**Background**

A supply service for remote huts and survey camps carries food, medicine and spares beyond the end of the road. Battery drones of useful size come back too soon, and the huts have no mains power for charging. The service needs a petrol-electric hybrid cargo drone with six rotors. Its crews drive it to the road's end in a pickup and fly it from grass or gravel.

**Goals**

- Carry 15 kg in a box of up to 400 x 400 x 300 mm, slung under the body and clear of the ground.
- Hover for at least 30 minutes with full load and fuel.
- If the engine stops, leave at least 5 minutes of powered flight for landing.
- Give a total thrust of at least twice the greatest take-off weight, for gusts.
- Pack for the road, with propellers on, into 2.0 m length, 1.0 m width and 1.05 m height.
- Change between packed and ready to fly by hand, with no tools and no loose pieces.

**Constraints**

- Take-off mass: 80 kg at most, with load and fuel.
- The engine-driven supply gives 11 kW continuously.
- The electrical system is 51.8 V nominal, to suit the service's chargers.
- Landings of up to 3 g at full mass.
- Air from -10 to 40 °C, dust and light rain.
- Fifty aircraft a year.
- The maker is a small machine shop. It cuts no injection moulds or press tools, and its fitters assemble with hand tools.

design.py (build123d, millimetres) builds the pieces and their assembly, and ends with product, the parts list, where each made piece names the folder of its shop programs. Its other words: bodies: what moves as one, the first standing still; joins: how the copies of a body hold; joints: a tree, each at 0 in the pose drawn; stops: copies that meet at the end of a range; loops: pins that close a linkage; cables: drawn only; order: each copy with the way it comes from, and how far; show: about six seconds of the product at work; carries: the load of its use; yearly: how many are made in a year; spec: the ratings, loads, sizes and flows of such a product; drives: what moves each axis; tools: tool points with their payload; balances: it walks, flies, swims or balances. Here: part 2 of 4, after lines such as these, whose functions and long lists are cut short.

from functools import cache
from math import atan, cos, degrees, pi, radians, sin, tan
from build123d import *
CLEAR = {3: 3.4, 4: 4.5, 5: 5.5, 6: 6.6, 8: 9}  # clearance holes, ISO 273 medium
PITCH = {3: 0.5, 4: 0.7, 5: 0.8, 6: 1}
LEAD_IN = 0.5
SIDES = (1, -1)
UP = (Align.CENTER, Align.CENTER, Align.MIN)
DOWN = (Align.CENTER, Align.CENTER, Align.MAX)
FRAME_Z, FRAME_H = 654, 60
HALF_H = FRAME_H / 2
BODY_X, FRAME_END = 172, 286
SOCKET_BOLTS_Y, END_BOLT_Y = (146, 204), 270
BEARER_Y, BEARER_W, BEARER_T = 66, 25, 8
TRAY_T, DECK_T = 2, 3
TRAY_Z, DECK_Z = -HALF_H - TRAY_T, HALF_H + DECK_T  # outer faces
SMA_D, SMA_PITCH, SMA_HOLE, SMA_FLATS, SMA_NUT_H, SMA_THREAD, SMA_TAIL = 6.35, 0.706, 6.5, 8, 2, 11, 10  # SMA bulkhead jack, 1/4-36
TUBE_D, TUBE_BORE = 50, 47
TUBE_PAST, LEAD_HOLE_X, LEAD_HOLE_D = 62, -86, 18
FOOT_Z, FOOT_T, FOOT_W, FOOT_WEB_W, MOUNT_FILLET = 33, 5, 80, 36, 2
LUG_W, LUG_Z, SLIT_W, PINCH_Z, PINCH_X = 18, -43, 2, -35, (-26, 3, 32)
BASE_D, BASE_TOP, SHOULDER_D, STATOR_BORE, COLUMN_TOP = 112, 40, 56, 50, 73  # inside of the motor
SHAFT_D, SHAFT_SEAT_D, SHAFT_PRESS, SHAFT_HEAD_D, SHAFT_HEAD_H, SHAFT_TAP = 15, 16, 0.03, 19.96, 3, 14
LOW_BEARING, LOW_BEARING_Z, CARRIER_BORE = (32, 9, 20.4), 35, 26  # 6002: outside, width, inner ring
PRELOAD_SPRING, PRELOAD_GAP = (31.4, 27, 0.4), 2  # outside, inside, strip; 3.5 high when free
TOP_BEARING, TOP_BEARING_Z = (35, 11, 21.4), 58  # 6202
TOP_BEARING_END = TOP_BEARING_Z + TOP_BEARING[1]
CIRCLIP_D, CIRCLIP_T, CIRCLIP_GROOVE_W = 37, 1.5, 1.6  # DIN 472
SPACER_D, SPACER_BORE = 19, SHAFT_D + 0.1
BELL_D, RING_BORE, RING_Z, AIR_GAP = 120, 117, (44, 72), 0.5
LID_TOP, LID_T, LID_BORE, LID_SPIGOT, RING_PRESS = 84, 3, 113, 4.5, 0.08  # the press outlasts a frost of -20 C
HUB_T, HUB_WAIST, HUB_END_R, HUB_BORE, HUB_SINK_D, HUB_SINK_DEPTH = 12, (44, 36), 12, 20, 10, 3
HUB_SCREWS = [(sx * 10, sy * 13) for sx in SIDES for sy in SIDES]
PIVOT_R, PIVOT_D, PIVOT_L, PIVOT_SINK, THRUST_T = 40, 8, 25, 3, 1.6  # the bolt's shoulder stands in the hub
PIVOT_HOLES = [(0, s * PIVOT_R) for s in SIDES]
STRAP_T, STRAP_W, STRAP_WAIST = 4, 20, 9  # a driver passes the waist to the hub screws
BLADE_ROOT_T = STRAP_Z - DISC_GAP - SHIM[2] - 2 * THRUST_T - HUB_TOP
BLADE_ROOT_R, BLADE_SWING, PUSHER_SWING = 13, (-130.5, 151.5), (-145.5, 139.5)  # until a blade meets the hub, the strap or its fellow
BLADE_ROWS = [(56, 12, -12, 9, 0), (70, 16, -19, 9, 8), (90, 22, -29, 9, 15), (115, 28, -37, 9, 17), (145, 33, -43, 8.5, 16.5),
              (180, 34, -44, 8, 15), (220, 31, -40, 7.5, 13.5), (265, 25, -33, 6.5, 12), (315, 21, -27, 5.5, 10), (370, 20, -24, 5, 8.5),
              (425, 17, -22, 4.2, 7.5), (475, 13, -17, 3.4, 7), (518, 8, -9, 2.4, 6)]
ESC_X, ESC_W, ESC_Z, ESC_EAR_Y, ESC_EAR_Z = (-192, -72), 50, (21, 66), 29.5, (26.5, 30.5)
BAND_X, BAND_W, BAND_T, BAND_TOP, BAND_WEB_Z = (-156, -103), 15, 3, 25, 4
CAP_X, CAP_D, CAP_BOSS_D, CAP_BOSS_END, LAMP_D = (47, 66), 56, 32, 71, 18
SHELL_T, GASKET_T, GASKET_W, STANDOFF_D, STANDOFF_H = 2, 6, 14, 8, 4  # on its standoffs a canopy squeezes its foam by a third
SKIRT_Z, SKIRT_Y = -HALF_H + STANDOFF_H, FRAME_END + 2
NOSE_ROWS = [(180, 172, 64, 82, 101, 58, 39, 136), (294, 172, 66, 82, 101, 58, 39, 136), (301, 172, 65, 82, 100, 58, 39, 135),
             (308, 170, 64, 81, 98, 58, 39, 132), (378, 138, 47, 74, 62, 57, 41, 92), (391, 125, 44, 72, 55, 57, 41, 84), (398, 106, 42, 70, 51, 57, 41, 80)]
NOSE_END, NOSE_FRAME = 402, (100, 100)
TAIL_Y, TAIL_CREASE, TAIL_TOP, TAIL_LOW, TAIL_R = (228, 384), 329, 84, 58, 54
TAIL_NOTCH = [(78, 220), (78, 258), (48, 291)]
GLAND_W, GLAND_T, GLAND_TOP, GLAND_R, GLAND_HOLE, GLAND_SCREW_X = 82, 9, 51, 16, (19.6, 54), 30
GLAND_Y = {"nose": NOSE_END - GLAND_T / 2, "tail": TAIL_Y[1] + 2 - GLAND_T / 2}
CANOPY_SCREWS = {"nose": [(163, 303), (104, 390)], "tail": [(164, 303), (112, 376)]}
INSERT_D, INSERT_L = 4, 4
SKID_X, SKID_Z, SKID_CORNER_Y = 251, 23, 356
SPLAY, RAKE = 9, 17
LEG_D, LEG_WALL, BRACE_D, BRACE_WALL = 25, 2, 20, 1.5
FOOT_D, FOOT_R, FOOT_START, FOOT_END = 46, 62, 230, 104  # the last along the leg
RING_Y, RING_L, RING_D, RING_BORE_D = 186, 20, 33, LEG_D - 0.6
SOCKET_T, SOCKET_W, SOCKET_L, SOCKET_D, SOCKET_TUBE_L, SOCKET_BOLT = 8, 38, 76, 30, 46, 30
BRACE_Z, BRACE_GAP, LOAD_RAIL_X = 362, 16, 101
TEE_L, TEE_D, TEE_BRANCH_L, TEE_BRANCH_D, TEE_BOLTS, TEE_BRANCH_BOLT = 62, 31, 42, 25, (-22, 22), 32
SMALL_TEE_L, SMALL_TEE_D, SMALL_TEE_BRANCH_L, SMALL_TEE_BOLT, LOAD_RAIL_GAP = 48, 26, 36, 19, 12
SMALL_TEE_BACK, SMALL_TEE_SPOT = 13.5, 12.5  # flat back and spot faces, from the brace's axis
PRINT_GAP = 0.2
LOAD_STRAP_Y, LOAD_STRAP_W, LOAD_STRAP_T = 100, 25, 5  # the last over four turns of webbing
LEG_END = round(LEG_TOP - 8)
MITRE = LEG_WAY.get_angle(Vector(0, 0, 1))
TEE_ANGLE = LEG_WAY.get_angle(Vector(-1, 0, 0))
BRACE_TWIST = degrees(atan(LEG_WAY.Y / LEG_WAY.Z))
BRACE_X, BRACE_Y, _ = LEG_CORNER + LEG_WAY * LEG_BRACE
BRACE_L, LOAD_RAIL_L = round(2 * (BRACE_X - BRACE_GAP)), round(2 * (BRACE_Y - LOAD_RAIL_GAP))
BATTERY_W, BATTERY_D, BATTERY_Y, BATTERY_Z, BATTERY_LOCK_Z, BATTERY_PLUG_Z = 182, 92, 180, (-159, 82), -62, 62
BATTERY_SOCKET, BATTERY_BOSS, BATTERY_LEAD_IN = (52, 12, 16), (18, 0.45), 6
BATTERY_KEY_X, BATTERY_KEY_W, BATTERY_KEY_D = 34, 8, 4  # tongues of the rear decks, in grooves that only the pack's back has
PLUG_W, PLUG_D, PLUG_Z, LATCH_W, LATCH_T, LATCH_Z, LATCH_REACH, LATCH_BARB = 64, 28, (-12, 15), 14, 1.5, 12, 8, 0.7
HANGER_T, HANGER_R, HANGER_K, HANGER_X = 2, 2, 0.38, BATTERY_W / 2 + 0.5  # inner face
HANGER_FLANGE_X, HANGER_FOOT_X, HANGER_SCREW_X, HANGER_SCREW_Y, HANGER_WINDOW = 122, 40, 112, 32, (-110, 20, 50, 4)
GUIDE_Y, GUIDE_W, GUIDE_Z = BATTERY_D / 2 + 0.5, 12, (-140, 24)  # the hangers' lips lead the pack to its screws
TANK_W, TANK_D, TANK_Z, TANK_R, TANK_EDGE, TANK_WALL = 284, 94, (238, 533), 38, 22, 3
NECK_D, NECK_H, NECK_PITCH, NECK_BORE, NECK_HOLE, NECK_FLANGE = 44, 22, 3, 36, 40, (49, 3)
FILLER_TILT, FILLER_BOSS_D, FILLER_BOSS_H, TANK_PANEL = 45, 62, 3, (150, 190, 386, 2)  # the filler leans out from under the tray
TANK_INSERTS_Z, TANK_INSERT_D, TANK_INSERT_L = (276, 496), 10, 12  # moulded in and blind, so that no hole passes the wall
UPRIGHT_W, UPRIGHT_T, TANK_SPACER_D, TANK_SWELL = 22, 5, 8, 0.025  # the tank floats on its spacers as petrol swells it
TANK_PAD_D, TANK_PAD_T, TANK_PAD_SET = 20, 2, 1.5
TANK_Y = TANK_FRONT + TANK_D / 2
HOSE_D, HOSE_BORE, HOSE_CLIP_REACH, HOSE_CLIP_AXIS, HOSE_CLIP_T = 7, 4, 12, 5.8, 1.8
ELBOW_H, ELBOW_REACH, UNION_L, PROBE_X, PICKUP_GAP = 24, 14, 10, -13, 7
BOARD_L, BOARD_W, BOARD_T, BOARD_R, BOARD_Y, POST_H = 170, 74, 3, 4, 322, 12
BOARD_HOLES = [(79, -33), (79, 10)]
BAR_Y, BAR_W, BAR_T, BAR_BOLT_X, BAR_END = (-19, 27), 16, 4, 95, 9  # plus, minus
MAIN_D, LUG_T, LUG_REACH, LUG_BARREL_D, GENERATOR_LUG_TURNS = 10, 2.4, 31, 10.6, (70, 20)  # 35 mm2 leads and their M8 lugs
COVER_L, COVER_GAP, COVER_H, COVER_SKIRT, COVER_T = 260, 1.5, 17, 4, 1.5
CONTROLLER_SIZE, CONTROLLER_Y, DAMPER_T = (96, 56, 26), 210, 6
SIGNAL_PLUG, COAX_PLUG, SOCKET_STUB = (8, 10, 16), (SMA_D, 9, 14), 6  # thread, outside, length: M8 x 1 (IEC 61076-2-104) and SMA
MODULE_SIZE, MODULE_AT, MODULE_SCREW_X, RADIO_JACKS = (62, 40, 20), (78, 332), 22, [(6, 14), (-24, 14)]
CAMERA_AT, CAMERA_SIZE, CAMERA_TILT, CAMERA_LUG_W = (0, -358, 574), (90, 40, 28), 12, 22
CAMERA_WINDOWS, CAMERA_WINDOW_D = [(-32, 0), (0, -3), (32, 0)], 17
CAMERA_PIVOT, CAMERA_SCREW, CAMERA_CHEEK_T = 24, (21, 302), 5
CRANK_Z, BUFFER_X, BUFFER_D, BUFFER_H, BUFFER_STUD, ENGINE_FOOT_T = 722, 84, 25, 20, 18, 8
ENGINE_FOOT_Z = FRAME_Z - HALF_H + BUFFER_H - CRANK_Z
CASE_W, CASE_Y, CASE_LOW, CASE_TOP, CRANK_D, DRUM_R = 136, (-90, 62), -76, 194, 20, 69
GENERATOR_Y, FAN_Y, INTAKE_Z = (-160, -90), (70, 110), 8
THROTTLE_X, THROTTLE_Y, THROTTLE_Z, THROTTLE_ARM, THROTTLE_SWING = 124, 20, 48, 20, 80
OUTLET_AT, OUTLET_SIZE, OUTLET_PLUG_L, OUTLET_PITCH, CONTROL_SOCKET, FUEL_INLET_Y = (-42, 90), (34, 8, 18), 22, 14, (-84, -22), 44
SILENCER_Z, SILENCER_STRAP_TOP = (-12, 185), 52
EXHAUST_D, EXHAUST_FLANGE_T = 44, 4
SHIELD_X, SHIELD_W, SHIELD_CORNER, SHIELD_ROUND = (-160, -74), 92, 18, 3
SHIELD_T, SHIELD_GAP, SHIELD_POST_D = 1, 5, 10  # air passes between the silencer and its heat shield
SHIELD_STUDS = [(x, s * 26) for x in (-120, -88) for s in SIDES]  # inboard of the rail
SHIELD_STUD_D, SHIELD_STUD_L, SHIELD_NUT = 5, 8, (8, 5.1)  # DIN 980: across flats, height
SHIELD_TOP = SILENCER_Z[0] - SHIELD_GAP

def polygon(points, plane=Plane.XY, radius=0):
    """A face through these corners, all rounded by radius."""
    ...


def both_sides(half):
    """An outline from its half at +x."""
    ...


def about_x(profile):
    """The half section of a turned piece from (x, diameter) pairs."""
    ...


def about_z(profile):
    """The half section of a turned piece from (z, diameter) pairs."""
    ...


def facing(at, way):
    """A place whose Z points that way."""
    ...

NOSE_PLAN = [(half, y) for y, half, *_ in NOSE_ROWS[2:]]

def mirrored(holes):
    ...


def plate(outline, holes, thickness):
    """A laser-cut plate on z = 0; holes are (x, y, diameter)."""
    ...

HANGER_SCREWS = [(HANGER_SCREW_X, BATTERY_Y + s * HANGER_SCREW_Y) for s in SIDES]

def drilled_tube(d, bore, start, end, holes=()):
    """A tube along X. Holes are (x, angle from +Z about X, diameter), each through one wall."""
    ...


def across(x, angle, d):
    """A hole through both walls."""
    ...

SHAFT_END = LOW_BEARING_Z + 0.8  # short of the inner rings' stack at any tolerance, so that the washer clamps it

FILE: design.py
SHAFT_OUTSIDE = [(SHAFT_END, SHAFT_D - 2 * LEAD_IN), (SHAFT_END + LEAD_IN, SHAFT_D), (TOP_BEARING_END + 1, SHAFT_D), (TOP_BEARING_END + 3, SHAFT_SEAT_D + SHAFT_PRESS),
                 (LID_TOP - 0.45, SHAFT_SEAT_D + SHAFT_PRESS), (LID_TOP, SHAFT_SEAT_D + 0.9), (LID_TOP, SHAFT_HEAD_D), (LID_TOP + SHAFT_HEAD_H, SHAFT_HEAD_D)]


def make_motor_shaft():
    """Its head centres the propeller hub."""
    core = 6 - PITCH[6]
    with BuildPart() as shaft:
        revolve(about_z([*SHAFT_OUTSIDE, (LID_TOP + SHAFT_HEAD_H, 0), (SHAFT_END + SHAFT_TAP + 4, 0), (SHAFT_END + SHAFT_TAP + 3, core),
                         (SHAFT_END + SHAFT_TAP, core), (SHAFT_END + SHAFT_TAP, 6), (SHAFT_END, 6)]), Axis.Z)
    return shaft.part


SPACER_Z = LOW_BEARING_Z + LOW_BEARING[1]


def make_ring(bore, d, height):
    """A washer, spacer or bearing ring on z = 0."""
    with BuildPart() as ring:
        Cylinder(d / 2, height, align=UP)
        Hole(bore / 2)
    return ring.part


def make_bearing_spacer():
    return make_ring(SPACER_BORE, SPACER_D, TOP_BEARING_Z - SPACER_Z)


def make_preload_spring():
    """At its fitted height, on z = 0; its waves are drawn straight across."""
    outside, inside, strip = PRELOAD_SPRING
    crest = (PRELOAD_GAP - strip) / 2 + 0.1
    with BuildPart() as spring:
        with BuildSketch(Plane.XZ):
            with BuildLine() as wave:
                Spline([(outside * k / 12, PRELOAD_GAP / 2 + crest * cos(pi * k / 2.8)) for k in range(-7, 8)])
            trace(wave.line, strip)
        extrude(amount=outside, both=True)
        Cylinder(outside / 2, 4 * PRELOAD_GAP, mode=Mode.INTERSECT)
        Hole(inside / 2)
    return spring.part


def make_circlip():
    with BuildPart() as clip:
        Cylinder(CIRCLIP_D / 2, CIRCLIP_T, align=UP)
        with Locations((0.6, 0)):
            Hole(CIRCLIP_D / 2 - 3)
        with Locations((CIRCLIP_D / 2, 0)):
            Box(10, 7, 4 * CIRCLIP_T, mode=Mode.SUBTRACT)
    return clip.part


def hub_outline():
    with BuildSketch() as outline:
        SlotCenterToCenter(2 * PIVOT_R, 2 * HUB_END_R, rotation=90)
        add(polygon(both_sides([(HUB_END_R - 2, -PIVOT_R + 6), (HUB_WAIST[1] / 2, -HUB_WAIST[0] / 2 + 4), (HUB_WAIST[1] / 2, HUB_WAIST[0] / 2 - 4), (HUB_END_R - 2, PIVOT_R - 6)])))
        fillet([v for v in outline.vertices() if abs(v.Y) < PIVOT_R - 1], 8)
    return outline.sketch


def make_hub():
    with BuildPart() as hub:
        extrude(hub_outline(), amount=HUB_T)
        Hole(HUB_BORE / 2)
        with Locations(*[(x, y, HUB_T) for x, y in PIVOT_HOLES]):
            CounterBoreHole(6 / 2, PIVOT_D / 2, PIVOT_SINK)
        with Locations(*[(x, y, HUB_T) for x, y in HUB_SCREWS]):
            CounterBoreHole(CLEAR[5] / 2, HUB_SINK_D / 2, HUB_SINK_DEPTH)
    return hub.part


STRAP_HOLES = [(x, y, PIVOT_D) for x, y in PIVOT_HOLES]


def make_hub_strap():
    """Reamed, so that it takes half of each blade's pull of 5 kN."""
    with BuildSketch() as outline:
        Rectangle(STRAP_WAIST, 2 * PIVOT_R)
        with Locations(*PIVOT_HOLES):
            Circle(STRAP_W / 2)
        fillet([v for v in outline.vertices() if abs(v.Y) < PIVOT_R - 1], STRAP_W)
    return plate(outline.sketch, STRAP_HOLES, STRAP_T)


def airfoil(radius, lead, trail, thickness, angle):
    """The blade's section; it moves toward -x, and is blunt at the root."""
    nose, tail, grown = -lead, -trail / cos(radians(angle)), min(angle, 6) / 6
    camber, edge = 0.04 * grown * (tail - nose), 0.4 + 0.3 * thickness * (1 - grown)
    with BuildSketch(Plane.XZ.offset(PIVOT_R - radius).rotated((0, angle, 0))) as section:
        with BuildLine():
            for s in SIDES:
                Bezier((nose, s * edge), (0.9 * nose, s * 0.6 * thickness + camber / 2), (0, s * 0.6 * thickness + camber), (tail, s * edge))
            for x in (nose, tail):
                Line((x, -edge), (x, edge))
        make_face()
    return section.sketch


@cache
def make_blade():
    """Pivot at the origin, span along +Y; it pulls toward +Z."""
    with BuildPart() as blade:
        loft([airfoil(*row) for row in BLADE_ROWS])
        with BuildSketch():
            SlotCenterPoint((0, 4), (0, 0), 2 * BLADE_ROOT_R)
        extrude(amount=BLADE_ROOT_T / 2, both=True)
        Hole((PIVOT_D + 0.1) / 2)
    return blade.part


def make_pusher_blade():
    """For the inverted motors."""
    return mirror(make_blade(), Plane.XY)


ESC_SCREWS = [(x, s * ESC_EAR_Y) for x in BAND_X for s in SIDES]


def make_speed_controller():
    (back, front), (low, top) = ESC_X, ESC_Z
    with BuildPart() as esc:
        with Locations(((back + front) / 2, 0, low)):
            Box(front - back, ESC_W, top - low, align=UP)
        chamfer(esc.edges().filter_by(Axis.X).group_by(Axis.Z)[-1], 3)
        fillet(esc.edges().filter_by(Axis.Z), 2)
        with Locations((back + 34, 0, top)), GridLocations(5.5, 0, 10, 1):
            Box(2.6, ESC_W, 5, align=DOWN, mode=Mode.SUBTRACT)  # cooling fins
        with Locations((front - 34, 0, top)):
            Box(34, ESC_W - 10, 1.5, align=UP)
        extrude(polygon([(front - 1, FOOT_Z - 4), (-BASE_D / 2 - 1, FOOT_Z - 4), (-BASE_D / 2 - 1, BASE_TOP + 2), (-BELL_D / 2 - 2, BASE_TOP + 2),
                         (-BELL_D / 2 - 2, top - 6), (front - 1, top - 3)], Plane.XZ), amount=ESC_W / 2 - 3, both=True)  # cover of the phase leads
        for s in SIDES:
            with Locations(*[(x, s * ESC_W / 2, (low + top) / 2) for x in (back + 7, front - 10)]):
                Box(1.2, 1.6, top - low, mode=Mode.SUBTRACT)  # seams of the end caps
            with Locations((front + 5, s * (ESC_W / 2 - 5), top - 3)):
                Cylinder(3.5, 14, align=DOWN)
                Hole(2, 2)  # the cover's screws
        for x in BAND_X:
            with BuildSketch(Plane.XY.offset(ESC_EAR_Z[0])):
                with Locations((x, 0)):
                    SlotCenterToCenter(2 * ESC_EAR_Y, 8, rotation=90)
            extrude(amount=ESC_EAR_Z[1] - ESC_EAR_Z[0])
        with Locations(*ESC_SCREWS):
            Hole(CLEAR[3] / 2)
        Cylinder(TUBE_D / 2, 2 * -back + 2, rotation=(0, 90, 0), mode=Mode.SUBTRACT)
    return esc.part


def make_controller_band():
    """Two bands under the tube; their screws draw the speed controller down on it."""
    middle, length = sum(BAND_X) / 2, BAND_X[1] - BAND_X[0]
    with BuildPart() as band:
        with BuildSketch(Plane.YZ.offset(middle)):
            Circle(TUBE_D / 2 + BAND_T)
            Rectangle(TUBE_D + 2 * BAND_T + 1, BAND_TOP, align=(Align.CENTER, Align.MIN))
        extrude(amount=(length + BAND_W) / 2, both=True)
        with Locations(*[(x, y, BAND_TOP) for x, y in ESC_SCREWS]):
            Cylinder(3.8, 14, align=DOWN)
            Hole(2.3 / 2, 10)
        with BuildSketch(Plane.YZ.offset(middle)):
            Circle(TUBE_D / 2)
            Rectangle(ESC_W + 0.6, TUBE_D, align=(Align.CENTER, Align.MIN))
            with Locations((0, BAND_TOP)):
                Rectangle(2 * TUBE_D, TUBE_D, align=(Align.CENTER, Align.MIN))
        extrude(amount=length, both=True, mode=Mode.SUBTRACT)
        with BuildSketch(Plane.XZ):
            with Locations((middle, BAND_WEB_Z)):
                RectangleRounded(length - BAND_W, 2 * TUBE_D, 12, align=(Align.CENTER, Align.MAX))
        extrude(amount=TUBE_D, both=True, mode=Mode.SUBTRACT)
    return band.part


def make_end_cap():
    start, end = CAP_X
    with BuildPart() as cap:
        revolve(about_x([(start, CAP_D), (end - 3, CAP_D), (end, CAP_D - 8), (end, CAP_BOSS_D + 3), (CAP_BOSS_END, CAP_BOSS_D), (CAP_BOSS_END, LAMP_D + 0.1),
                         (TUBE_PAST, LAMP_D + 0.1), (TUBE_PAST, TUBE_D + PRINT_GAP), (start + 1, TUBE_D + PRINT_GAP), (start, TUBE_D + 2)]), Axis.X)
        extrude(polygon([(start + 3, -CAP_D / 2 + 2), (start + 3, LUG_Z + 3), (end - 8, LUG_Z + 3), (end - 3, -CAP_D / 2 + 2)], Plane.XZ, 1.5), amount=8, both=True)
        with Locations(facing((start + 8, 0, PINCH_Z + 1), (0, 1, 0))):
            Hole(4 / 2)  # eye for a tie-down
    return cap.part


def make_position_lamp():
    with BuildPart() as lamp:
        revolve(about_x([(TUBE_PAST, 0), (TUBE_PAST, LAMP_D), (CAP_BOSS_END, LAMP_D), (CAP_BOSS_END + 1, LAMP_D - 4), (CAP_BOSS_END + 1, 0)]), Axis.X)
    return lamp.part


# ---- Canopies

def nose_section(row, wall):
    y, half, side, shoulder_x, shoulder_z, foot, top, ridge = row
    corners = [(half - wall, SKIRT_Z - wall), (half - wall, side - 0.8 * wall), (shoulder_x - 0.2 * wall, shoulder_z - 1.1 * wall),
               (foot - 0.6 * wall, shoulder_z + 1 - 1.1 * wall), (top - 0.6 * wall, ridge - 1.1 * wall)]
    with BuildSketch(Plane.XZ.offset(-y)) as section:
        add(polygon(both_sides(corners)))
        fillet([v for v in section.vertices() if v.Y > 0], 11 - wall)
    return section.sketch


def gland_outline(gap):
    with BuildSketch(Plane.XZ) as outline:
        with Locations((0, -HALF_H - gap)):
            Rectangle(GLAND_W + 2 * gap, GLAND_TOP + HALF_H + 2 * gap, align=(Align.CENTER, Align.MIN))
        fillet(outline.vertices().group_by(Axis.Y)[-1], GLAND_R + gap)
    return outline.sketch


def finished_canopy(shell, end):
    """Cuts a shell to pass over the deck and the gland, and adds the bosses for its inserts."""
    with BuildPart() as canopy:
        add(shell)
        with Locations((0, SKIRT_Y, DECK_Z + 0.5)):
            Box(3 * BODY_X, SKIRT_Y, 2 * FRAME_H, align=(Align.CENTER, Align.MAX, Align.MAX), mode=Mode.SUBTRACT)
        extrude(Pos(0, GLAND_Y[end]) * gland_outline(0.4), amount=GLAND_T, both=True, mode=Mode.SUBTRACT)
        with Locations(*[(x, y, SKIRT_Z) for x, y in mirrored(CANOPY_SCREWS[end])]):
            Cylinder(7, 8, align=UP)
            Cylinder(STANDOFF_D / 2, STANDOFF_H, align=DOWN)
            Cylinder(INSERT_D / 2, 2 * STANDOFF_H, mode=Mode.SUBTRACT)
    return canopy.part


def make_front_canopy():
    inside = [(y + (-1 if k == 0 else -SHELL_T if k > 3 else 0), *rest) for k, (y, *rest) in enumerate(NOSE_ROWS)]
    with BuildPart() as shell:
        loft([nose_section(row, 0) for row in NOSE_ROWS], ruled=True)
        with BuildSketch(Plane.XZ.offset(-NOSE_END)) as frame:
            with Locations((0, SKIRT_Z)):
                Rectangle(*NOSE_FRAME, align=(Align.CENTER, Align.MIN))
            fillet(frame.vertices().group_by(Axis.Y)[-1], GLAND_R)
        extrude(amount=NOSE_END - NOSE_ROWS[-1][0] + 1)
        loft([nose_section(row, SHELL_T) for row in inside], ruled=True, mode=Mode.SUBTRACT)
    return finished_canopy(shell.part, "nose")


def tail_plan(inset, start):
    with BuildSketch() as plan:
        add(polygon(both_sides([(BODY_X - inset, start), (BODY_X - inset, TAIL_Y[1] - inset)])))
        fillet(plan.vertices().group_by(Axis.Y)[-1], TAIL_R - inset)
    return plan.sketch


def tail_body(wall):
    front, back, low = TAIL_Y[0] - wall, TAIL_Y[1] + 1, SKIRT_Z - wall
    with BuildPart() as body:
        with BuildSketch(Plane.YZ) as side:
            add(polygon([(front, low), (back, low), (back, TAIL_LOW - 1.1 * wall), (TAIL_CREASE - 0.2 * wall, TAIL_TOP - wall), (front, TAIL_TOP - wall)]))
            fillet(side.vertices().group_by(Axis.Y)[-1].sort_by(Axis.X)[-1], 20 - wall)
        extrude(amount=BODY_X + 1, both=True)
        extrude(tail_plan(wall, front), amount=2 * TAIL_TOP, both=True, mode=Mode.INTERSECT)
        fillet([e for e in body.edges() if e.bounding_box().min.Z > HALF_H and e.center().Y > front + 1 and not (e.geom_type == GeomType.LINE and abs(e.center().X) < 1 and e.center().Y < TAIL_Y[1] - 10)], 7 - wall)
    return body.part


def make_rear_canopy():
    with BuildPart() as shell:
        add(tail_body(0))
        add(tail_body(SHELL_T), mode=Mode.SUBTRACT)
        extrude(polygon(both_sides(TAIL_NOTCH), radius=6), amount=2 * TAIL_TOP, both=True, mode=Mode.SUBTRACT)
    return finished_canopy(shell.part, "tail")


def gasket(outer, inner, end):
    """The strip under one side of a canopy's skirt."""
    with BuildSketch() as strip:
        add(outer)
        add(inner, mode=Mode.SUBTRACT)
        with Locations((GLAND_W / 2 + 1, SKIRT_Y)):
            Rectangle(BODY_X, BODY_X, align=(Align.MIN, Align.MIN), mode=Mode.INTERSECT)
    return plate(strip.sketch, [(x, y, STANDOFF_D + 0.4) for x, y in CANOPY_SCREWS[end]], GASKET_T)


def make_front_gasket():
    plan = [(BODY_X, FRAME_END), *NOSE_PLAN]
    inner = [(x - GASKET_W - 2, min(y - 4, NOSE_ROWS[-1][0] - GASKET_W)) for x, y in (plan[0], plan[2], plan[3], plan[4])]
    return gasket(polygon(both_sides(plan)), polygon(both_sides(inner)), "nose")


def make_rear_gasket():
    return gasket(tail_plan(0, FRAME_END), tail_plan(GASKET_W, FRAME_END), "tail")


def make_gland():
    """Closes a canopy round the nose or tail stub."""
    with BuildPart() as gland:
        extrude(gland_outline(0), amount=GLAND_T / 2, both=True)
        with Locations(facing((0, 0, GLAND_HOLE[0]), (0, 1, 0))):
            Hole(GLAND_HOLE[1] / 2)
        with Locations(*[(s * GLAND_SCREW_X, 0, -HALF_H) for s in SIDES]):
            Cylinder(2.3 / 2, 10, align=UP, mode=Mode.SUBTRACT)
    return gland.part


# ---- Landing gear. Both legs of a side and their skid are one tube, in the XY plane with the skid along X.

LEG_UP = Vector(-sin(radians(RAKE)), cos(radians(RAKE)))
LEG_TIP = Vector(SKID_CORNER_Y, 0) + LEG_UP * LEG_END
LEG_PATH = both_sides([(LEG_TIP.X, LEG_TIP.Y), (SKID_CORNER_Y, 0)])
BRACE_HOLES = [h for s in SIDES for x, angle in [(BRACE_X - TEE_BRANCH_BOLT, 0), *((LOAD_RAIL_X + t * SMALL_TEE_BOLT, BRACE_TWIST) for t in SIDES)] for h in across(s * x, angle, CLEAR[4])]


def bent_tube(corners, d, bore):
    with BuildPart() as tube:
        with BuildLine() as path:
            FilletPolyline(*corners, radius=FOOT_R)
        with BuildSketch(Plane(corners[0], z_dir=Vector(corners[1]) - Vector(corners[0]))):
            Circle(d / 2)
            Circle(bore / 2, mode=Mode.SUBTRACT)
        sweep(path=path.line)
    return tube.part


def make_leg():
    with BuildPart() as leg:
        add(bent_tube(LEG_PATH, LEG_D, LEG_D - 2 * LEG_WALL))
        with Locations(*LEG_HOLES):
            Cylinder(CLEAR[4] / 2, LEG_D + 2, mode=Mode.SUBTRACT)
    return leg.part


def make_cross_brace():
    return drilled_tube(BRACE_D, BRACE_D - 2 * BRACE_WALL, -BRACE_L / 2, BRACE_L / 2, BRACE_HOLES)


def make_load_rail():
    return drilled_tube(BRACE_D, BRACE_D - 2 * BRACE_WALL, -LOAD_RAIL_L / 2, LOAD_RAIL_L / 2)


def make_load_strap():
    """Without a box, its slack wound round both load rails; origin midway between their axes."""
    with BuildPart() as strap:
        with BuildSketch(Plane.XZ):
            SlotCenterToCenter(2 * LOAD_RAIL_X, BRACE_D + 2 * LOAD_STRAP_T)
            SlotCenterToCenter(2 * LOAD_RAIL_X, BRACE_D + 0.2, mode=Mode.SUBTRACT)  # room for adhesive
        extrude(amount=LOAD_STRAP_W / 2, both=True)
        with Locations((0, 0, BRACE_D / 2 + LOAD_STRAP_T - 1)):
            Box(50, LOAD_STRAP_W + 6, 12, align=UP)  # buckle
    return strap.part


def make_skid_ring():
    return drilled_tube(RING_D, RING_BORE_D, -RING_L / 2, RING_L / 2)


def make_foot():
    """A sleeve that cushions the bend between skid (along -X) and leg; its origin is where their axes meet."""
    return bent_tube([(FOOT_START - SKID_CORNER_Y, 0), (0, 0), LEG_UP * FOOT_END], FOOT_D, RING_BORE_D)


SOCKET_PLATE_Y = sum(SOCKET_BOLTS_Y) / 2
SOCKET_HOLES = [*((0, y - SOCKET_PLATE_Y, CLEAR[5]) for y in SOCKET_BOLTS_Y), (0, 0, 8)]
SOCKET_BORE, SOCKET_TUBE_HOLES = LEG_D + 0.2, across(-SOCKET_BOLT, 0, CLEAR[4])


def make_socket_plate():
    with BuildSketch() as outline:
        RectangleRounded(SOCKET_W, SOCKET_L, 8)
    return plate(outline.sketch, SOCKET_HOLES, SOCKET_T)


def make_socket_tube():
    """Mitred at the origin to stand on its plate."""
    with BuildPart() as tube:
        add(drilled_tube(SOCKET_D, SOCKET_BORE, -SOCKET_TUBE_L, SOCKET_D, SOCKET_TUBE_HOLES))
        split(bisect_by=Plane((0, 0, 0), z_dir=(cos(radians(MITRE)), sin(radians(MITRE)), 0)), keep=Keep.BOTTOM)
    return tube.part


TEE_BRANCH = Vector(cos(radians(TEE_ANGLE)), sin(radians(TEE_ANGLE)))

TEE_HOLES = [*((Vector(x, 0), TEE_D) for x in TEE_BOLTS), (TEE_BRANCH * TEE_BRANCH_BOLT, TEE_BRANCH_D)]
SMALL_TEE_SPOTS = [facing((s * SMALL_TEE_BOLT, SMALL_TEE_SPOT, 0), (0, 1, 0)) for s in SIDES]


def tee(d, bore, length, way, branch_l, gap, holes=()):
    """A sleeve along X with a blind socket for a brace; holes are (place, width over the bosses)."""
    with BuildPart() as fitting:
        Cylinder(d / 2, length, rotation=(0, 90, 0))
        with Locations(facing((0, 0, 0), way)):
            Cylinder(TEE_BRANCH_D / 2, branch_l, align=UP)
        for at, width in holes:
            with Locations(at):
                Cylinder(4.5, width + 1)
                Hole(CLEAR[4] / 2)
        Cylinder((bore + PRINT_GAP) / 2, length, rotation=(0, 90, 0), mode=Mode.SUBTRACT)
        with Locations(facing(way * gap, way)):
            Cylinder((BRACE_D + PRINT_GAP) / 2, branch_l, align=UP, mode=Mode.SUBTRACT)
    return fitting.part


def make_leg_tee():
    return tee(TEE_D, LEG_D, TEE_L, TEE_BRANCH, TEE_BRANCH_L, BRACE_X - BRACE_L / 2, TEE_HOLES)


def make_brace_tee():
    """On the rear brace its flat back carries one of the tank's uprights."""
    with BuildPart() as fitting:
        Box(SMALL_TEE_L, SMALL_TEE_BACK, SMALL_TEE_D, align=(Align.CENTER, Align.MAX, Align.CENTER))
        Cylinder((BRACE_D + PRINT_GAP) / 2, SMALL_TEE_L, rotation=(0, 90, 0), mode=Mode.SUBTRACT)
        add(tee(SMALL_TEE_D, BRACE_D, SMALL_TEE_L, Vector(0, 1), SMALL_TEE_BRANCH_L, BRACE_Y - LOAD_RAIL_L / 2))
        with Locations(*SMALL_TEE_SPOTS):
            Cylinder(4.5, 2, align=UP, mode=Mode.SUBTRACT)
            Hole(CLEAR[4] / 2)
    return fitting.part


# ---- Battery, tank and electrics

def bent_strip(points, width):
    """Sheet along a centre line in XZ, bent at each corner."""
    with BuildPart() as strip:
        with BuildSketch(Plane.XZ):
            with BuildLine() as line:
                FilletPolyline(*points, radius=HANGER_R + HANGER_T / 2)
            trace(line.line, HANGER_T)
        extrude(amount=width / 2, both=True)
    return strip.part


HANGER_W = 2 * (GUIDE_Y - HANGER_R - HANGER_T)  # narrower than the lips' bends
HANGER_LINE = [(HANGER_FOOT_X, BATTERY_Z[0] - HANGER_T / 2), (HANGER_X + HANGER_T / 2, BATTERY_Z[0] - HANGER_T / 2),
               (HANGER_X + HANGER_T / 2, DECK_Z + HANGER_T / 2), (HANGER_FLANGE_X, DECK_Z + HANGER_T / 2)]


def make_battery_hanger():
    """Its foot and flange are bent from the wall's ends, and a lip from each side."""
    middle, lip = HANGER_X + HANGER_T / 2, GUIDE_Y + HANGER_T / 2
    with BuildPart() as hanger:
        add(bent_strip(HANGER_LINE, HANGER_W))
        with BuildSketch(Plane.XY.offset(GUIDE_Z[0])):
            with BuildLine() as line:
                FilletPolyline((HANGER_X - GUIDE_W, lip), (middle, lip), (middle, -lip), (HANGER_X - GUIDE_W, -lip), radius=HANGER_R + HANGER_T / 2)
            trace(line.line, HANGER_T)
        extrude(amount=GUIDE_Z[1] - GUIDE_Z[0])
        with Locations(*[(x, y - BATTERY_Y) for x, y in HANGER_SCREWS]):
            Hole(CLEAR[3] / 2)
        with BuildSketch(Plane.YZ):
            with Locations((0, BATTERY_LOCK_Z)):
                Circle(CLEAR[6] / 2)
            with Locations((0, HANGER_WINDOW[0])):
                RectangleRounded(*HANGER_WINDOW[1:])
        extrude(amount=HANGER_FLANGE_X, mode=Mode.SUBTRACT)
    return hanger.part


def battery_socket(gap):
    """The outline of the plug's nose, keyed by two cut corners."""
    half, _, height = BATTERY_SOCKET[0] / 2 + gap, *BATTERY_SOCKET[1:]
    return polygon(both_sides([(half, height / 2 + gap), (half, -2), (half - 6, -height / 2 - gap)]), Plane.XZ)


def make_battery():
    (low, top), back = BATTERY_Z, BATTERY_D / 2
    with BuildPart() as battery:
        with BuildSketch(Plane.XY.offset(low + 2 * BATTERY_LEAD_IN)):
            RectangleRounded(BATTERY_W, BATTERY_D, BATTERY_LEAD_IN + 1)
        extrude(amount=top - low - 2 * BATTERY_LEAD_IN)
        extrude(battery.faces().sort_by(Axis.Z)[0], amount=2 * BATTERY_LEAD_IN, taper=degrees(atan(1 / 2)))  # the foot finds the hangers' lips
        chamfer(battery.edges().group_by(Axis.Z)[-1], 2.5)
        for z in (top - 36, top - 43):
            with BuildSketch(Plane.XY.offset(z)):
                Rectangle(BATTERY_W + 2, BATTERY_D + 2)
                RectangleRounded(BATTERY_W - 2, BATTERY_D - 2, BATTERY_LEAD_IN, mode=Mode.SUBTRACT)
            extrude(amount=1.5, mode=Mode.SUBTRACT)  # seams of the lid
        with BuildSketch(Plane.XY.offset(top)):
            RectangleRounded(BATTERY_W - 20, BATTERY_D - 24, 8)
        extrude(amount=-1.5, mode=Mode.SUBTRACT)
        with BuildSketch(Plane.XZ):
            add(polygon(both_sides([(76, top - 2), (44, top + 47)]), radius=0.5))
            add(polygon(both_sides([(52, top + 1), (33, top + 34)]), radius=4), mode=Mode.SUBTRACT)
        extrude(amount=15, both=True)  # handle
        for s in SIDES:
            with Locations(facing((s * 60, 0, top + 22.5), (s * 49, 0, 32))):
                Box(16, 16, 3, mode=Mode.SUBTRACT)  # its grips
        with Locations((0, -24, top - 1.5)):
            Cylinder(6, 1.5, align=UP)  # the button that switches the pack's output
        with Locations(*[facing((s * BATTERY_W / 2, 0, BATTERY_LOCK_Z), (s, 0, 0)) for s in SIDES]):
            Cylinder(BATTERY_BOSS[0] / 2, BATTERY_BOSS[1], align=UP)  # blind inserts in the case, for the hangers' screws
            Hole(5 / 2, 12)
        with Locations(*[(s * BATTERY_KEY_X, back, DECK_Z + 3) for s in SIDES]):
            Box(BATTERY_KEY_W + 6, 2 * BATTERY_KEY_D + 2, top - low, align=DOWN, mode=Mode.SUBTRACT)
        extrude(Pos(0, back, BATTERY_PLUG_Z) * battery_socket(0.1), amount=BATTERY_SOCKET[1] + 0.5, both=True, mode=Mode.SUBTRACT)
        with Locations((0, back, BATTERY_PLUG_Z + LATCH_Z + LATCH_T + 0.1)):
            Box(LATCH_W + 1, 2 * LATCH_REACH + 2, 2 * LATCH_T, align=DOWN, mode=Mode.SUBTRACT)
            with Locations((0, 1.05 - LATCH_REACH, 0)):
                Box(LATCH_W + 1, 4.1, 2 * LATCH_BARB, mode=Mode.SUBTRACT)  # where the plug's latch catches
    return battery.part


def make_battery_plug():
    """Origin on the pack's back; the leads leave both sides, and a thumb on the latch frees it."""
    (low, high), upper = PLUG_Z, LATCH_Z + LATCH_T
    with BuildPart() as plug:
        with Locations((0, 0, low)):
            Box(PLUG_W, PLUG_D, high - low, align=(Align.CENTER, Align.MIN, Align.MIN))
        fillet(plug.edges().filter_by(Axis.X).group_by(Axis.Y)[-1], 2)
        extrude(battery_socket(0), amount=BATTERY_SOCKET[1], dir=(0, -1, 0))
        with Locations((0, 0, LATCH_Z - 2)):
            Box(LATCH_W + 2, PLUG_D - 4, high, align=(Align.CENTER, Align.MIN, Align.MIN), mode=Mode.SUBTRACT)
        extrude(polygon([(PLUG_D - 4, LATCH_Z), (PLUG_D - 4, upper), (3 - LATCH_REACH, upper), (3 - LATCH_REACH, upper + LATCH_BARB), (2 - LATCH_REACH, upper + LATCH_BARB),
                         (-LATCH_REACH, upper - 0.3), (-LATCH_REACH, LATCH_Z)], Plane.YZ), amount=LATCH_W / 2, both=True)
    return plug.part


TANK_H = TANK_Z[1] - TANK_Z[0]
TANK_HOME = Pos(0, TANK_Y, TANK_Z[0])
TANK_POCKETS = [facing((s * LOAD_RAIL_X, -TANK_D / 2, z - TANK_Z[0]), (0, -1, 0)) for s in SIDES for z in TANK_INSERTS_Z]
FILLER = Pos(TANK_R - TANK_W / 2, 0, TANK_H - TANK_R) * Rot(0, -FILLER_TILT, 0) * Pos(0, 0, TANK_R + FILLER_BOSS_H)
NECKS = [Pos(0, 0, TANK_H), FILLER]


def insert_pocket(wall):
    """The room of an insert, with the wall that grows over it in the mould."""
    with BuildPart() as pocket:
        Cylinder(TANK_INSERT_D / 2 + wall, TANK_INSERT_L + wall, align=DOWN)
        if wall:
            fillet(pocket.edges().sort_by(Axis.Z)[0], wall)
    return pocket.part


def filler_boss(wall):
    """The flat on the tank's shoulder that the filler neck is welded to."""
    with BuildPart() as boss:
        with Locations((0, 0, -wall)):
            Cylinder(FILLER_BOSS_D / 2 - wall, TANK_R - 10, align=DOWN)
        fillet(boss.edges().sort_by(Axis.Z)[-1], 6 - wall)
    return boss.part


@cache
def tank_body(wall):
    """The tank's outside, or its inside at that wall; it stands on z = 0."""
    width, height, centre_z, depth = TANK_PANEL
    with BuildPart() as body:
        with BuildSketch(Plane.XZ):
            with Locations((0, TANK_H / 2)):
                RectangleRounded(TANK_W - 2 * wall, TANK_H - 2 * wall, TANK_R - wall)
        extrude(amount=TANK_D / 2 - wall, both=True)
        fillet(body.edges().filter_by(Plane.XZ), TANK_EDGE - wall)
        for s in SIDES:  # sunk panels stiffen both faces
            with BuildSketch(Plane((0, s * (TANK_D / 2 - wall), centre_z - TANK_Z[0]), x_dir=(1, 0, 0), z_dir=(0, -s, 0))):
                RectangleRounded(width + wall, height + wall, 24 + wall / 2)
            extrude(amount=depth, taper=60, mode=Mode.SUBTRACT)
        with Locations(*TANK_POCKETS):
            add(insert_pocket(wall), mode=Mode.SUBTRACT)
        with Locations(FILLER):
            add(filler_boss(wall))
    return body.part


def make_tank():
    with BuildPart() as tank:
        add(tank_body(0))
        add(tank_body(TANK_WALL), mode=Mode.SUBTRACT)
        with Locations(*NECKS):
            Hole(NECK_HOLE / 2, 2 * TANK_WALL)
    return tank.part


def make_tank_neck():
    """Origin under its flange, which is spun into the tank's wall."""
    flange, thick = NECK_FLANGE
    with BuildPart() as neck:
        revolve(about_z([(-TANK_WALL, NECK_BORE), (-TANK_WALL, NECK_HOLE - 0.1), (0, NECK_HOLE - 0.1), (0, flange), (thick, flange), (thick, NECK_D), (NECK_H, NECK_D), (NECK_H, NECK_BORE)]), Axis.Z)
    return neck.part


def make_filler_cap():
    """Origin on the neck's rim."""
    with BuildPart() as cap:
        revolve(about_z([(0, 0), (0, NECK_D), (-14, NECK_D), (-14, NECK_D + 7), (3, NECK_D + 7), (5, NECK_D + 2), (5, 0)]), Axis.Z)
        with Locations((0, 0, -6)), PolarLocations(NECK_D / 2 + 4, 16):
            Cylinder(1.8, 18, mode=Mode.SUBTRACT)
    return cap.part


def hose_union():
    """A nipple for the fuel hose's bore, in the nut that clamps the hose on it."""
    with BuildPart() as union:
        with BuildSketch():
            RegularPolygon(11 / 2, 6, major_radius=False)
        extrude(amount=UNION_L)
        revolve(about_z([(3, HOSE_BORE + 0.5), (UNION_L - 2, HOSE_BORE + 0.5), (UNION_L, HOSE_BORE - 0.2), (UNION_L, HOSE_D), (3, HOSE_D)]), Axis.Z, mode=Mode.SUBTRACT)
        Hole(3 / 2)
    return union.part


def make_tank_cap():
    """It stays on, with the vent, the pickup and the fuel gauge's probe; origin on the neck's rim."""
    floor = PICKUP_GAP - TANK_H - NECK_H
    with BuildPart() as cap:
        add(make_filler_cap())
        with BuildLine(Plane.YZ) as pickup:
            FilletPolyline((0, floor), (0, ELBOW_H), (-ELBOW_REACH, ELBOW_H), radius=12)
        with BuildSketch(Plane.XY.offset(floor)):
            Circle(4)
        sweep(path=pickup.line)
        with Locations((0, 0, floor)):
            Cylinder(7, 16, align=UP)  # filter
        with BuildSketch(Plane.XY.offset(floor)):
            Circle(3 / 2)
        sweep(path=pickup.line, mode=Mode.SUBTRACT)
        with Locations(facing((0, -ELBOW_REACH, ELBOW_H), (0, -1, 0))):
            add(hose_union())
        with Locations((PROBE_X, 0, 12)):
            Cylinder(5, 8, align=DOWN)
            Cylinder(2.5, 12 - floor, align=DOWN)
        with Locations((0, 14, 4)):
            Cylinder(4.5, 24, align=UP)
            Hole(1)  # vent
    return cap.part


def make_tank_pad():
    """One lies on each face of an upright."""
    return make_ring(TANK_SPACER_D + 0.2, TANK_PAD_D, TANK_PAD_T)


UPRIGHT_TAPS = [(s * SMALL_TEE_BOLT, 0, 4) for s in SIDES]


def make_tank_upright():
    """Origin on the brace's axis, Y upward."""
    low, high = (z - BRACE_Z for z in TANK_INSERTS_Z)
    wide, drop = round(TANK_SPACER_D + 2 * TANK_SWELL * LOAD_RAIL_X), round(TANK_SWELL * (high - low))
    with BuildSketch() as outline:
        with Locations((0, (low - drop + high) / 2)):
            SlotCenterToCenter(high - low + drop, UPRIGHT_W, rotation=90)
        Rectangle(SMALL_TEE_L + 2, SMALL_TEE_D)
        fillet([v for v in outline.vertices() if abs(v.Y) < SMALL_TEE_D], 5)
        with Locations((0, high)):
            SlotOverall(wide, TANK_SPACER_D + 0.4, mode=Mode.SUBTRACT)  # carries the weight
        with Locations((0, low - drop / 2)):
            SlotCenterToCenter(drop / 2, wide, rotation=90, mode=Mode.SUBTRACT)
    return plate(outline.sketch, UPRIGHT_TAPS, UPRIGHT_T)


def make_power_board():
    with BuildSketch() as outline:
        RectangleRounded(BOARD_L, BOARD_W, BOARD_R)
    return plate(outline.sketch, mirrored([(x, y, 3.2) for x, y in BOARD_HOLES]), BOARD_T)


BAR_HOLES = mirrored([(BAR_BOLT_X, 0, CLEAR[8])])


def make_bus_bar():
    """Soldered along the board; the lugs are bolted to its ends, beyond the laminate."""
    with BuildSketch() as outline:
        Rectangle(2 * (BAR_BOLT_X + BAR_END), BAR_W)
    return plate(outline.sketch, BAR_HOLES, BAR_T)


def make_board_cover():
    """Keeps rain, fingers and tools off the bus; origin on the board's top."""
    width = BOARD_W + 2 * (COVER_GAP + COVER_T)
    with BuildPart() as cover:
        with BuildSketch(Plane.XY.offset(COVER_H)):
            RectangleRounded(COVER_L, width, 5)
        extrude(amount=-COVER_H - COVER_SKIRT)
        offset(amount=-COVER_T, openings=cover.faces().sort_by(Axis.Z)[0])
        with Locations(*mirrored(BOARD_HOLES)):
            Cylinder(4.7, COVER_H, align=UP)
        with Locations(*[(x, y, COVER_H) for x, y in mirrored(BOARD_HOLES)]):
            CounterBoreHole(CLEAR[3] / 2, 3.2, COVER_H - 2)
        with BuildSketch(Plane.YZ):
            with Locations(*[(y, 0) for y in BAR_Y]):
                SlotCenterToCenter(2 * BAR_T + LUG_BARREL_D, MAIN_D + 2, rotation=90)
        extrude(amount=COVER_L, both=True, mode=Mode.SUBTRACT)  # for the battery's leads
        with Locations((-COVER_L / 2, 0, 1)):
            Box(COVER_L - BOARD_L - 8, 2 * width, COVER_H, align=DOWN, mode=Mode.SUBTRACT)  # and the generator's
    return cover.part


# Place along the side and height of the flight controller's sockets, and the lead's place in the deck's grommet
PORT_PLACES = {"antenna": (-18, 7, (-2.5, -4.3)), "end": (-6, 7, (-5, 0)), "module": (6, 7, (-2.5, 4.3)), "engine": (18, 7, None),
               "front": (-12, 19, (2.5, -4.3)), "rear": (0, 19, (5, 0)), "gauge": (12, 19, (2.5, 4.3))}
CONTROLLER_SOCKETS = {(name, s): facing((s * CONTROLLER_SIZE[0] / 2, y, z), (s, 0, 0)) for name, (y, z, _) in PORT_PLACES.items() for s in SIDES if (name, s) != ("engine", -1)}


def plug_of(name):
    return COAX_PLUG if name == "antenna" else SIGNAL_PLUG


def screw_socket(plug):
    """The threaded shell that a screw plug goes on, with its key."""
    with BuildPart() as socket:
        Cylinder(plug[0] / 2, SOCKET_STUB, align=UP)
        with Locations((0, 0, SOCKET_STUB)):
            Hole(plug[0] / 2 - 1.2, SOCKET_STUB - 2)
        if plug == SIGNAL_PLUG:
            with Locations((plug[0] / 2 - 1.2, 0)):
                Box(1.6, 1.2, SOCKET_STUB, align=UP)
    return socket.part


def make_screw_plug(plug):
    """Origin on its socket's wall."""
    thread_d, d, length = plug
    with BuildPart() as body:
        revolve(about_z([(SOCKET_STUB, 0), (SOCKET_STUB, thread_d), (1, thread_d), (1, d), (length - 6, d), (length, d - 4), (length, 0)]), Axis.Z)
    return body.part


def make_flight_controller():
    length, width, height = CONTROLLER_SIZE
    with BuildPart() as unit:
        with BuildSketch():
            RectangleRounded(length, width, 6)
        extrude(amount=height)
        chamfer(unit.edges().group_by(Axis.Z)[-1], 2)
        for (name, _), place in CONTROLLER_SOCKETS.items():
            with Locations(place):
                add(screw_socket(plug_of(name)))
    return unit.part


def make_damper():
    with BuildSketch() as outline:
        RectangleRounded(CONTROLLER_SIZE[0] - 6, CONTROLLER_SIZE[1] - 6, 4)
    return plate(outline.sketch, [], DAMPER_T)


def make_module(fins):
    """The converter or the radio, screwed on from below."""
    length, width, height = MODULE_SIZE
    with BuildPart() as unit:
        with BuildSketch():
            RectangleRounded(length, width, 3)
        extrude(amount=height)
        if fins:
            with Locations((0, 0, height)), GridLocations(6, 0, fins, 1):
                Box(3, width, 6, align=DOWN, mode=Mode.SUBTRACT)
        with Locations((MODULE_SCREW_X, 0), (-MODULE_SCREW_X, 0)):
            Cylinder(3 / 2, 8, align=UP, mode=Mode.SUBTRACT)
    return unit.part


RADIO_SOCKETS = [facing((x, MODULE_SIZE[1] / 2, z), (0, 1, 0)) for x, z in RADIO_JACKS]


def make_radio():
    with BuildPart() as radio:
        add(make_module(0))
        with Locations(*RADIO_SOCKETS):
            add(screw_socket(COAX_PLUG))
    return radio.part


CAMERA = Pos(*CAMERA_AT) * Rot(CAMERA_TILT, 0, 0)
CAMERA_EYE = (CAMERA * Pos(0, CAMERA_PIVOT, 0)).position


def make_camera():
    width, height, depth = CAMERA_SIZE
    with BuildPart() as camera:
        with BuildSketch(Plane.XZ):
            SlotOverall(width, height - 6)
            RectangleRounded(width - 30, height, 14)
        extrude(amount=depth / 2, both=True)
        chamfer(camera.faces().filter_by(Plane.XZ).edges(), 2)
        with BuildSketch(Plane.YZ):
            SlotCenterPoint((CAMERA_PIVOT - 6, 0), (CAMERA_PIVOT, 0), 12)
            with Locations((CAMERA_PIVOT, 0)):
                Circle(3 / 2, mode=Mode.SUBTRACT)
        extrude(amount=CAMERA_LUG_W / 2, both=True)
        with Locations(*[facing((x, -depth / 2, z), (0, -1, 0)) for x, z in CAMERA_WINDOWS]):
            Hole(CAMERA_WINDOW_D / 2, 2)
    return camera.part


def make_camera_window():
    with BuildPart() as window:
        Cylinder(CAMERA_WINDOW_D / 2, 3, align=UP)
        chamfer(window.edges().sort_by(Axis.Z)[-1], 0.8)
    return window.part


def make_camera_bracket():
    """Origin under the tray, between its screws."""
    eye = Vector(CAMERA_EYE.Y + CAMERA_SCREW[1], CAMERA_EYE.Z - FRAME_Z - TRAY_Z)
    with BuildPart() as bracket:
        with BuildSketch():
            RectangleRounded(2 * CAMERA_SCREW[0] + 10, 24, 4)
            with Locations((CAMERA_SCREW[0], 0), (-CAMERA_SCREW[0], 0)):
                Circle(CLEAR[3] / 2, mode=Mode.SUBTRACT)
        extrude(amount=-3)
        for s in SIDES:
            with BuildSketch(Plane.YZ.offset(s * CAMERA_LUG_W / 2)):
                with BuildLine() as line:
                    FilletPolyline((0, -2), (0, eye.Y), eye, radius=26)
                trace(line.line, 11)
                with Locations(eye):
                    Circle(7)
                    Circle(CLEAR[3] / 2, mode=Mode.SUBTRACT)
            extrude(amount=s * CAMERA_CHEEK_T)
    return bracket.part


def make_aerial_jack():
    """Origin on the inner face of its plate; its lead is crimped into the tail."""
    with BuildPart() as jack:
        with BuildSketch():
            RegularPolygon(SMA_FLATS / 2, 6, major_radius=False)
        extrude(amount=-SMA_NUT_H)
        Cylinder(2.2, SMA_TAIL, align=DOWN)
        Cylinder(SMA_D / 2, SMA_THREAD, align=UP)
        with Locations((0, 0, SMA_THREAD)):
            Hole(4.6 / 2, 2)
    return jack.part


ANTENNA_DEPTH, AERIAL_DEPTH = SMA_THREAD - DECK_T, SMA_THREAD - TRAY_T  # of their SMA plugs, from the plate's outer face
AERIAL_SEAT = SMA_NUT_H + 0.5


def make_satellite_antenna():
    with BuildPart() as antenna:
        revolve(about_z([(ANTENNA_DEPTH, 0), (ANTENNA_DEPTH, SMA_D), (AERIAL_SEAT, SMA_D), (AERIAL_SEAT, 11), (0, 11), (0, 32), (16, 32), (19, 26), (71, 25), (73, 21), (73, 0)]), Axis.Z)
    return antenna.part


def make_whip_aerial():
    with BuildPart() as aerial:
        revolve(about_z([(AERIAL_DEPTH, 0), (AERIAL_DEPTH, SMA_D), (AERIAL_SEAT, SMA_D), (AERIAL_SEAT, 11), (34, 10), (40, 8), (132, 4), (133, 0)]), Axis.Z)
    return aerial.part


# ---- Generator set, bought as one unit

ENGINE = Pos(0, 0, CRANK_Z)
BUFFERS = [(sx * BUFFER_X, sy * BEARER_Y) for sx in SIDES for sy in SIDES]
PANEL = Plane((0, CASE_Y[0], CASE_TOP), x_dir=(1, 0, 0), z_dir=(0, -cos(radians(14)), sin(radians(14))))
PANEL_SOCKETS = [(-17, -26, 11), (16, -24, 18), (-18, -52, 17), (-18, -82, 19), (17, -80, 23)]  # x, y, size; the first is the stop button, the others are for service
OUTLET = Pos(OUTLET_AT[0], CASE_Y[1], OUTLET_AT[1])
CONTROL_PORT = facing((CASE_W / 2, *CONTROL_SOCKET), (1, 0, 0))  # on the side away from the silencer


def about_y(profile):
    """The half section of a piece on the crankshaft from (y, diameter) pairs."""
    return polygon([(d / 2, y) for y, d in profile])


def outlet_section(gap):
    """Of the generator's plug, keyed by two cut corners."""
    half, high = OUTLET_SIZE[0] / 2 + gap, OUTLET_SIZE[2] / 2 + gap
    return polygon(both_sides([(half, high), (half, 4 - high), (half - 4, -high)]), Plane.XZ)


def make_generator_plug():
    with BuildPart() as plug:
        extrude(outlet_section(0), amount=OUTLET_PLUG_L, dir=(0, 1, 0))
    return plug.part


def make_engine_case():
    """Crankcase, generator housing, fan shroud and the controller's housing with its panel of sockets."""
    half, (front, back), drum = CASE_W / 2, CASE_Y, 2 * DRUM_R
    with BuildPart() as case:
        extrude(polygon(both_sides([(half - 0.5, 0), (half - 0.5, CASE_TOP - 40), (28, CASE_TOP)]), Plane.XZ.offset(-back), 3), amount=back - front + 40, dir=(0, -1, 0))
        split(bisect_by=PANEL, keep=Keep.BOTTOM)
        with Locations((0, front, 0)):
            Box(2 * CASE_W, 60, 2 * DRUM_R - 20, align=(Align.CENTER, Align.MAX, Align.CENTER), mode=Mode.SUBTRACT)
        with BuildSketch(PANEL):
            add(polygon(both_sides([(58, -122), (58, -38), (24, -6)]), radius=14))
        extrude(amount=28, taper=8)
        for x, y, size in PANEL_SOCKETS:
            with Locations(PANEL.location * Pos(x, y - 4, 27)):
                Box(size, size, 3, align=UP)
                Cylinder(size * 0.36, 8, align=UP)
                Cylinder(size * 0.26, 8, align=UP, mode=Mode.SUBTRACT)
        with BuildSketch(PANEL.offset(28)):
            with Locations((32, -50), (32, -60)):
                Circle(2)  # lamps
            with Locations((0, -110)):
                SlotOverall(56, 6)
        extrude(amount=-1.5, mode=Mode.SUBTRACT)
        with BuildSketch(Plane.XY.offset(CASE_TOP)):
            SlotArc(CenterArc((0, 6), 22, 220, 100), 3)
            with Locations((0, front + 12)):
                RectangleRounded(42, 16, 3)
        extrude(amount=-4, mode=Mode.SUBTRACT)
        for s in SIDES:
            with Locations(*[(s * half, 0, z) for z in range(88, 110, 7)]):
                Box(9, 104, 4, mode=Mode.SUBTRACT)  # the cylinder's fins
            with Locations((s * half, -62, 98)):
                Box(3, 1.5, 110, mode=Mode.SUBTRACT)  # seam between controller and cowl
        width, depth, height = OUTLET_SIZE
        with Locations(OUTLET):
            Box(width + 4, depth, height + 4, align=(Align.CENTER, Align.MIN, Align.CENTER))
        extrude(OUTLET * outlet_section(0.1), amount=depth, dir=(0, 1, 0), mode=Mode.SUBTRACT)
        extrude(polygon(both_sides([(40, CASE_LOW), (half, -50), (half, 40)]), Plane.XZ.offset(-back), 6), amount=back - front, dir=(0, -1, 0))
        revolve(about_y([(GENERATOR_Y[0], 0), (GENERATOR_Y[0], drum - 10), (GENERATOR_Y[0] + 5, drum), (front + 1, drum), (front + 1, drum - 20), (FAN_Y[0], drum - 20),
                         (FAN_Y[0], drum), (FAN_Y[1] - 4, drum), (FAN_Y[1], drum - 8), (FAN_Y[1], 0)]), Axis.Y)
        revolve(about_y([(GENERATOR_Y[0] + 6, 0), (GENERATOR_Y[0] + 6, drum - 8), (front - 3, drum - 8), (front - 3, CRANK_D + 0.1), (FAN_Y[0] + 3, CRANK_D + 0.1),
                         (FAN_Y[0] + 3, drum - 8), (FAN_Y[1] - 3, drum - 8), (FAN_Y[1] - 3, 0)]), Axis.Y, mode=Mode.SUBTRACT)
        with Locations(facing((0, back, 0), (0, 1, 0))), PolarLocations(DRUM_R - 7, 6, start_angle=30):
            Cylinder(4.5, FAN_Y[0] - back, align=UP)  # the fan shroud's bolts
        for s in SIDES:
            with Locations((s * (DRUM_R - 2), GENERATOR_Y[0] + 6, -20)):
                Box(5, front - GENERATOR_Y[0] - 6, 8, align=(Align.CENTER, Align.MIN, Align.CENTER))  # ribs over the generator's tie bolts
        with Locations(CONTROL_PORT):
            add(screw_socket(SIGNAL_PLUG))
        for y in (GENERATOR_Y[0], FAN_Y[1]):
            with Locations(facing((0, y, 0), (0, 1, 0))), PolarLocations(40, 10):
                Cylinder(9, 14, mode=Mode.SUBTRACT)  # cooling air comes in here
        with Locations((48, FAN_Y[1] - 16, 48)):
            Box(22, 20, 30, mode=Mode.SUBTRACT)  # and leaves here
        with Locations((0, 0, INTAKE_Z)):
            with Locations((half + 16, 0, 0)):
                Box(32, 84, 76)
            with Locations((half + 8, 0, 0)), GridLocations(0, 26, 1, 3):
                Box(8, 10, 100)
            Cylinder(EXHAUST_D / 2, CASE_W + 8, rotation=(0, 90, 0))
        Cylinder(CRANK_D / 2 + 0.05, back - front, rotation=(90, 0, 0), mode=Mode.SUBTRACT)
        for s in SIDES:
            with BuildSketch(Plane.XY.offset(ENGINE_FOOT_Z)):
                with Locations((0, s * BEARER_Y)):
                    SlotCenterToCenter(2 * BUFFER_X, BUFFER_D + 1)
            extrude(amount=ENGINE_FOOT_T)
        with Locations(*[(x, y, ENGINE_FOOT_Z + ENGINE_FOOT_T) for x, y in BUFFERS]):
            Hole(CLEAR[6] / 2, ENGINE_FOOT_T)
    return case.part


def make_oil_pump():
    """With the ignition unit, under the crankcase."""
    with BuildPart() as pump:
        with Locations((0, 2, CASE_LOW)):
            Box(72, 92, 44, align=DOWN)
        fillet(pump.edges().filter_by(Axis.Z), 4)
    return pump.part


def make_crankshaft():
    """With the generator's outer rotor in front and the cooling fan behind."""
    front, fan = GENERATOR_Y[0] + 9, FAN_Y[0] + 4
    with BuildPart() as crank:
        revolve(about_y([(front, 0), (front, 124), (front + 53, 124), (front + 53, 110), (front + 5, 110), (front + 5, CRANK_D), (CASE_Y[0] - 7, CRANK_D),
                         (CASE_Y[0] - 7, 28), (CASE_Y[0] - 3.1, 28), (CASE_Y[0] - 3.1, CRANK_D), (fan - 0.9, CRANK_D), (fan - 0.9, 28), (fan + 1, 28),
                         (fan + 1, 124), (fan + 4, 124), (fan + 4, 0)]), Axis.Y)
        with Locations(facing((0, fan + 4, 0), (0, 1, 0))), PolarLocations(44, 12):
            Box(34, 2, 24, rotation=(0, 0, 25), align=UP)
    return crank.part


def make_generator_stator():
    face = CASE_Y[0] - 3
    with BuildPart() as stator:
        revolve(about_y([(face, 34), (face, 60), (face - 6, 60), (face - 6, 109), (face - 50, 109), (face - 50, 34)]), Axis.Y)
        with Locations(facing((0, face - 28, 0), (0, 1, 0))), PolarLocations(46, 18):
            Box(20, 2.5, 44, mode=Mode.SUBTRACT)
    return stator.part


def make_silencer():
    inner, (low, top) = -CASE_W / 2 - 4, SILENCER_Z
    with BuildPart() as silencer:
        extrude(polygon([(inner, -26), (inner, 26), (inner - 16, 42), (-142, 42), (-158, 26), (-158, -26), (-142, -42), (inner - 16, -42)], Plane.XY.offset(low), 4), amount=top - low, dir=(0, 0, 1))
        with Locations(facing((inner, 0, INTAKE_Z), (-1, 0, 0))):
            Cylinder(EXHAUST_D / 2, EXHAUST_FLANGE_T, align=UP)
        with Locations(facing((-150, 0, 136), (-4, 0, 3.6))):
            Cylinder(12, 36, align=UP)
            Cylinder(10.5, 36, align=UP, mode=Mode.SUBTRACT)
        with Locations((-158, 0, 96)), GridLocations(0, 40, 1, 2):
            Cylinder(6, 16, rotation=(0, 90, 0))
        with Locations((-98, 0, low)):
            Box(16, 92, SILENCER_STRAP_TOP - low, align=UP)  # straps
        with Locations(*[(x, y, SHIELD_TOP) for x, y in SHIELD_STUDS]):
            Cylinder(SHIELD_POST_D / 2, SHIELD_GAP, align=UP)  # collar studs for the heat shield
            Cylinder(SHIELD_STUD_D / 2, SHIELD_STUD_L, align=DOWN)
    return silencer.part


def make_heat_shield():
    """Bright sheet under the silencer, which keeps its heat off the left rail and the leads inside."""
    (outer, inner), half = SHIELD_X, SHIELD_W / 2
    side = [(inner, half), (outer + SHIELD_CORNER, half), (outer, half - SHIELD_CORNER)]
    outline = polygon([*side, *((x, -y) for x, y in reversed(side))], radius=SHIELD_ROUND)
    return plate(outline, [(x, y, CLEAR[SHIELD_STUD_D]) for x, y in SHIELD_STUDS], SHIELD_T)


def make_carburettor():
    inner = CASE_W / 2 + 32
    with BuildPart() as body:
        with Locations((inner, 0, INTAKE_Z)):
            Box(8, 76, 66, align=(Align.MIN, Align.CENTER, Align.CENTER))
            with Locations((24, 0, 0)):
                Box(34, 64, 2 * (THROTTLE_Z - INTAKE_Z) - 24)
            with Locations((30, 0, 0)):
                Cylinder(27, 60, rotation=(0, 90, 0))
        with Locations((THROTTLE_X, -THROTTLE_Y, THROTTLE_Z)):
            Cylinder(8, 16, align=DOWN)
            Hole(6.1 / 2, 30)
        with Locations((THROTTLE_X, 0, -20)):
            Box(30, 36, 14, align=DOWN)  # its diaphragm pump, worked by the crankcase's pulses, lifts the fuel from the tank
            with Locations((0, 0, -14)):
                Sphere(8)  # primer
        with Locations(facing((THROTTLE_X, FUEL_INLET_Y - UNION_L, 0), (0, 1, 0))):
            Cylinder(4, 4, align=DOWN)
            add(hose_union())
    return body.part
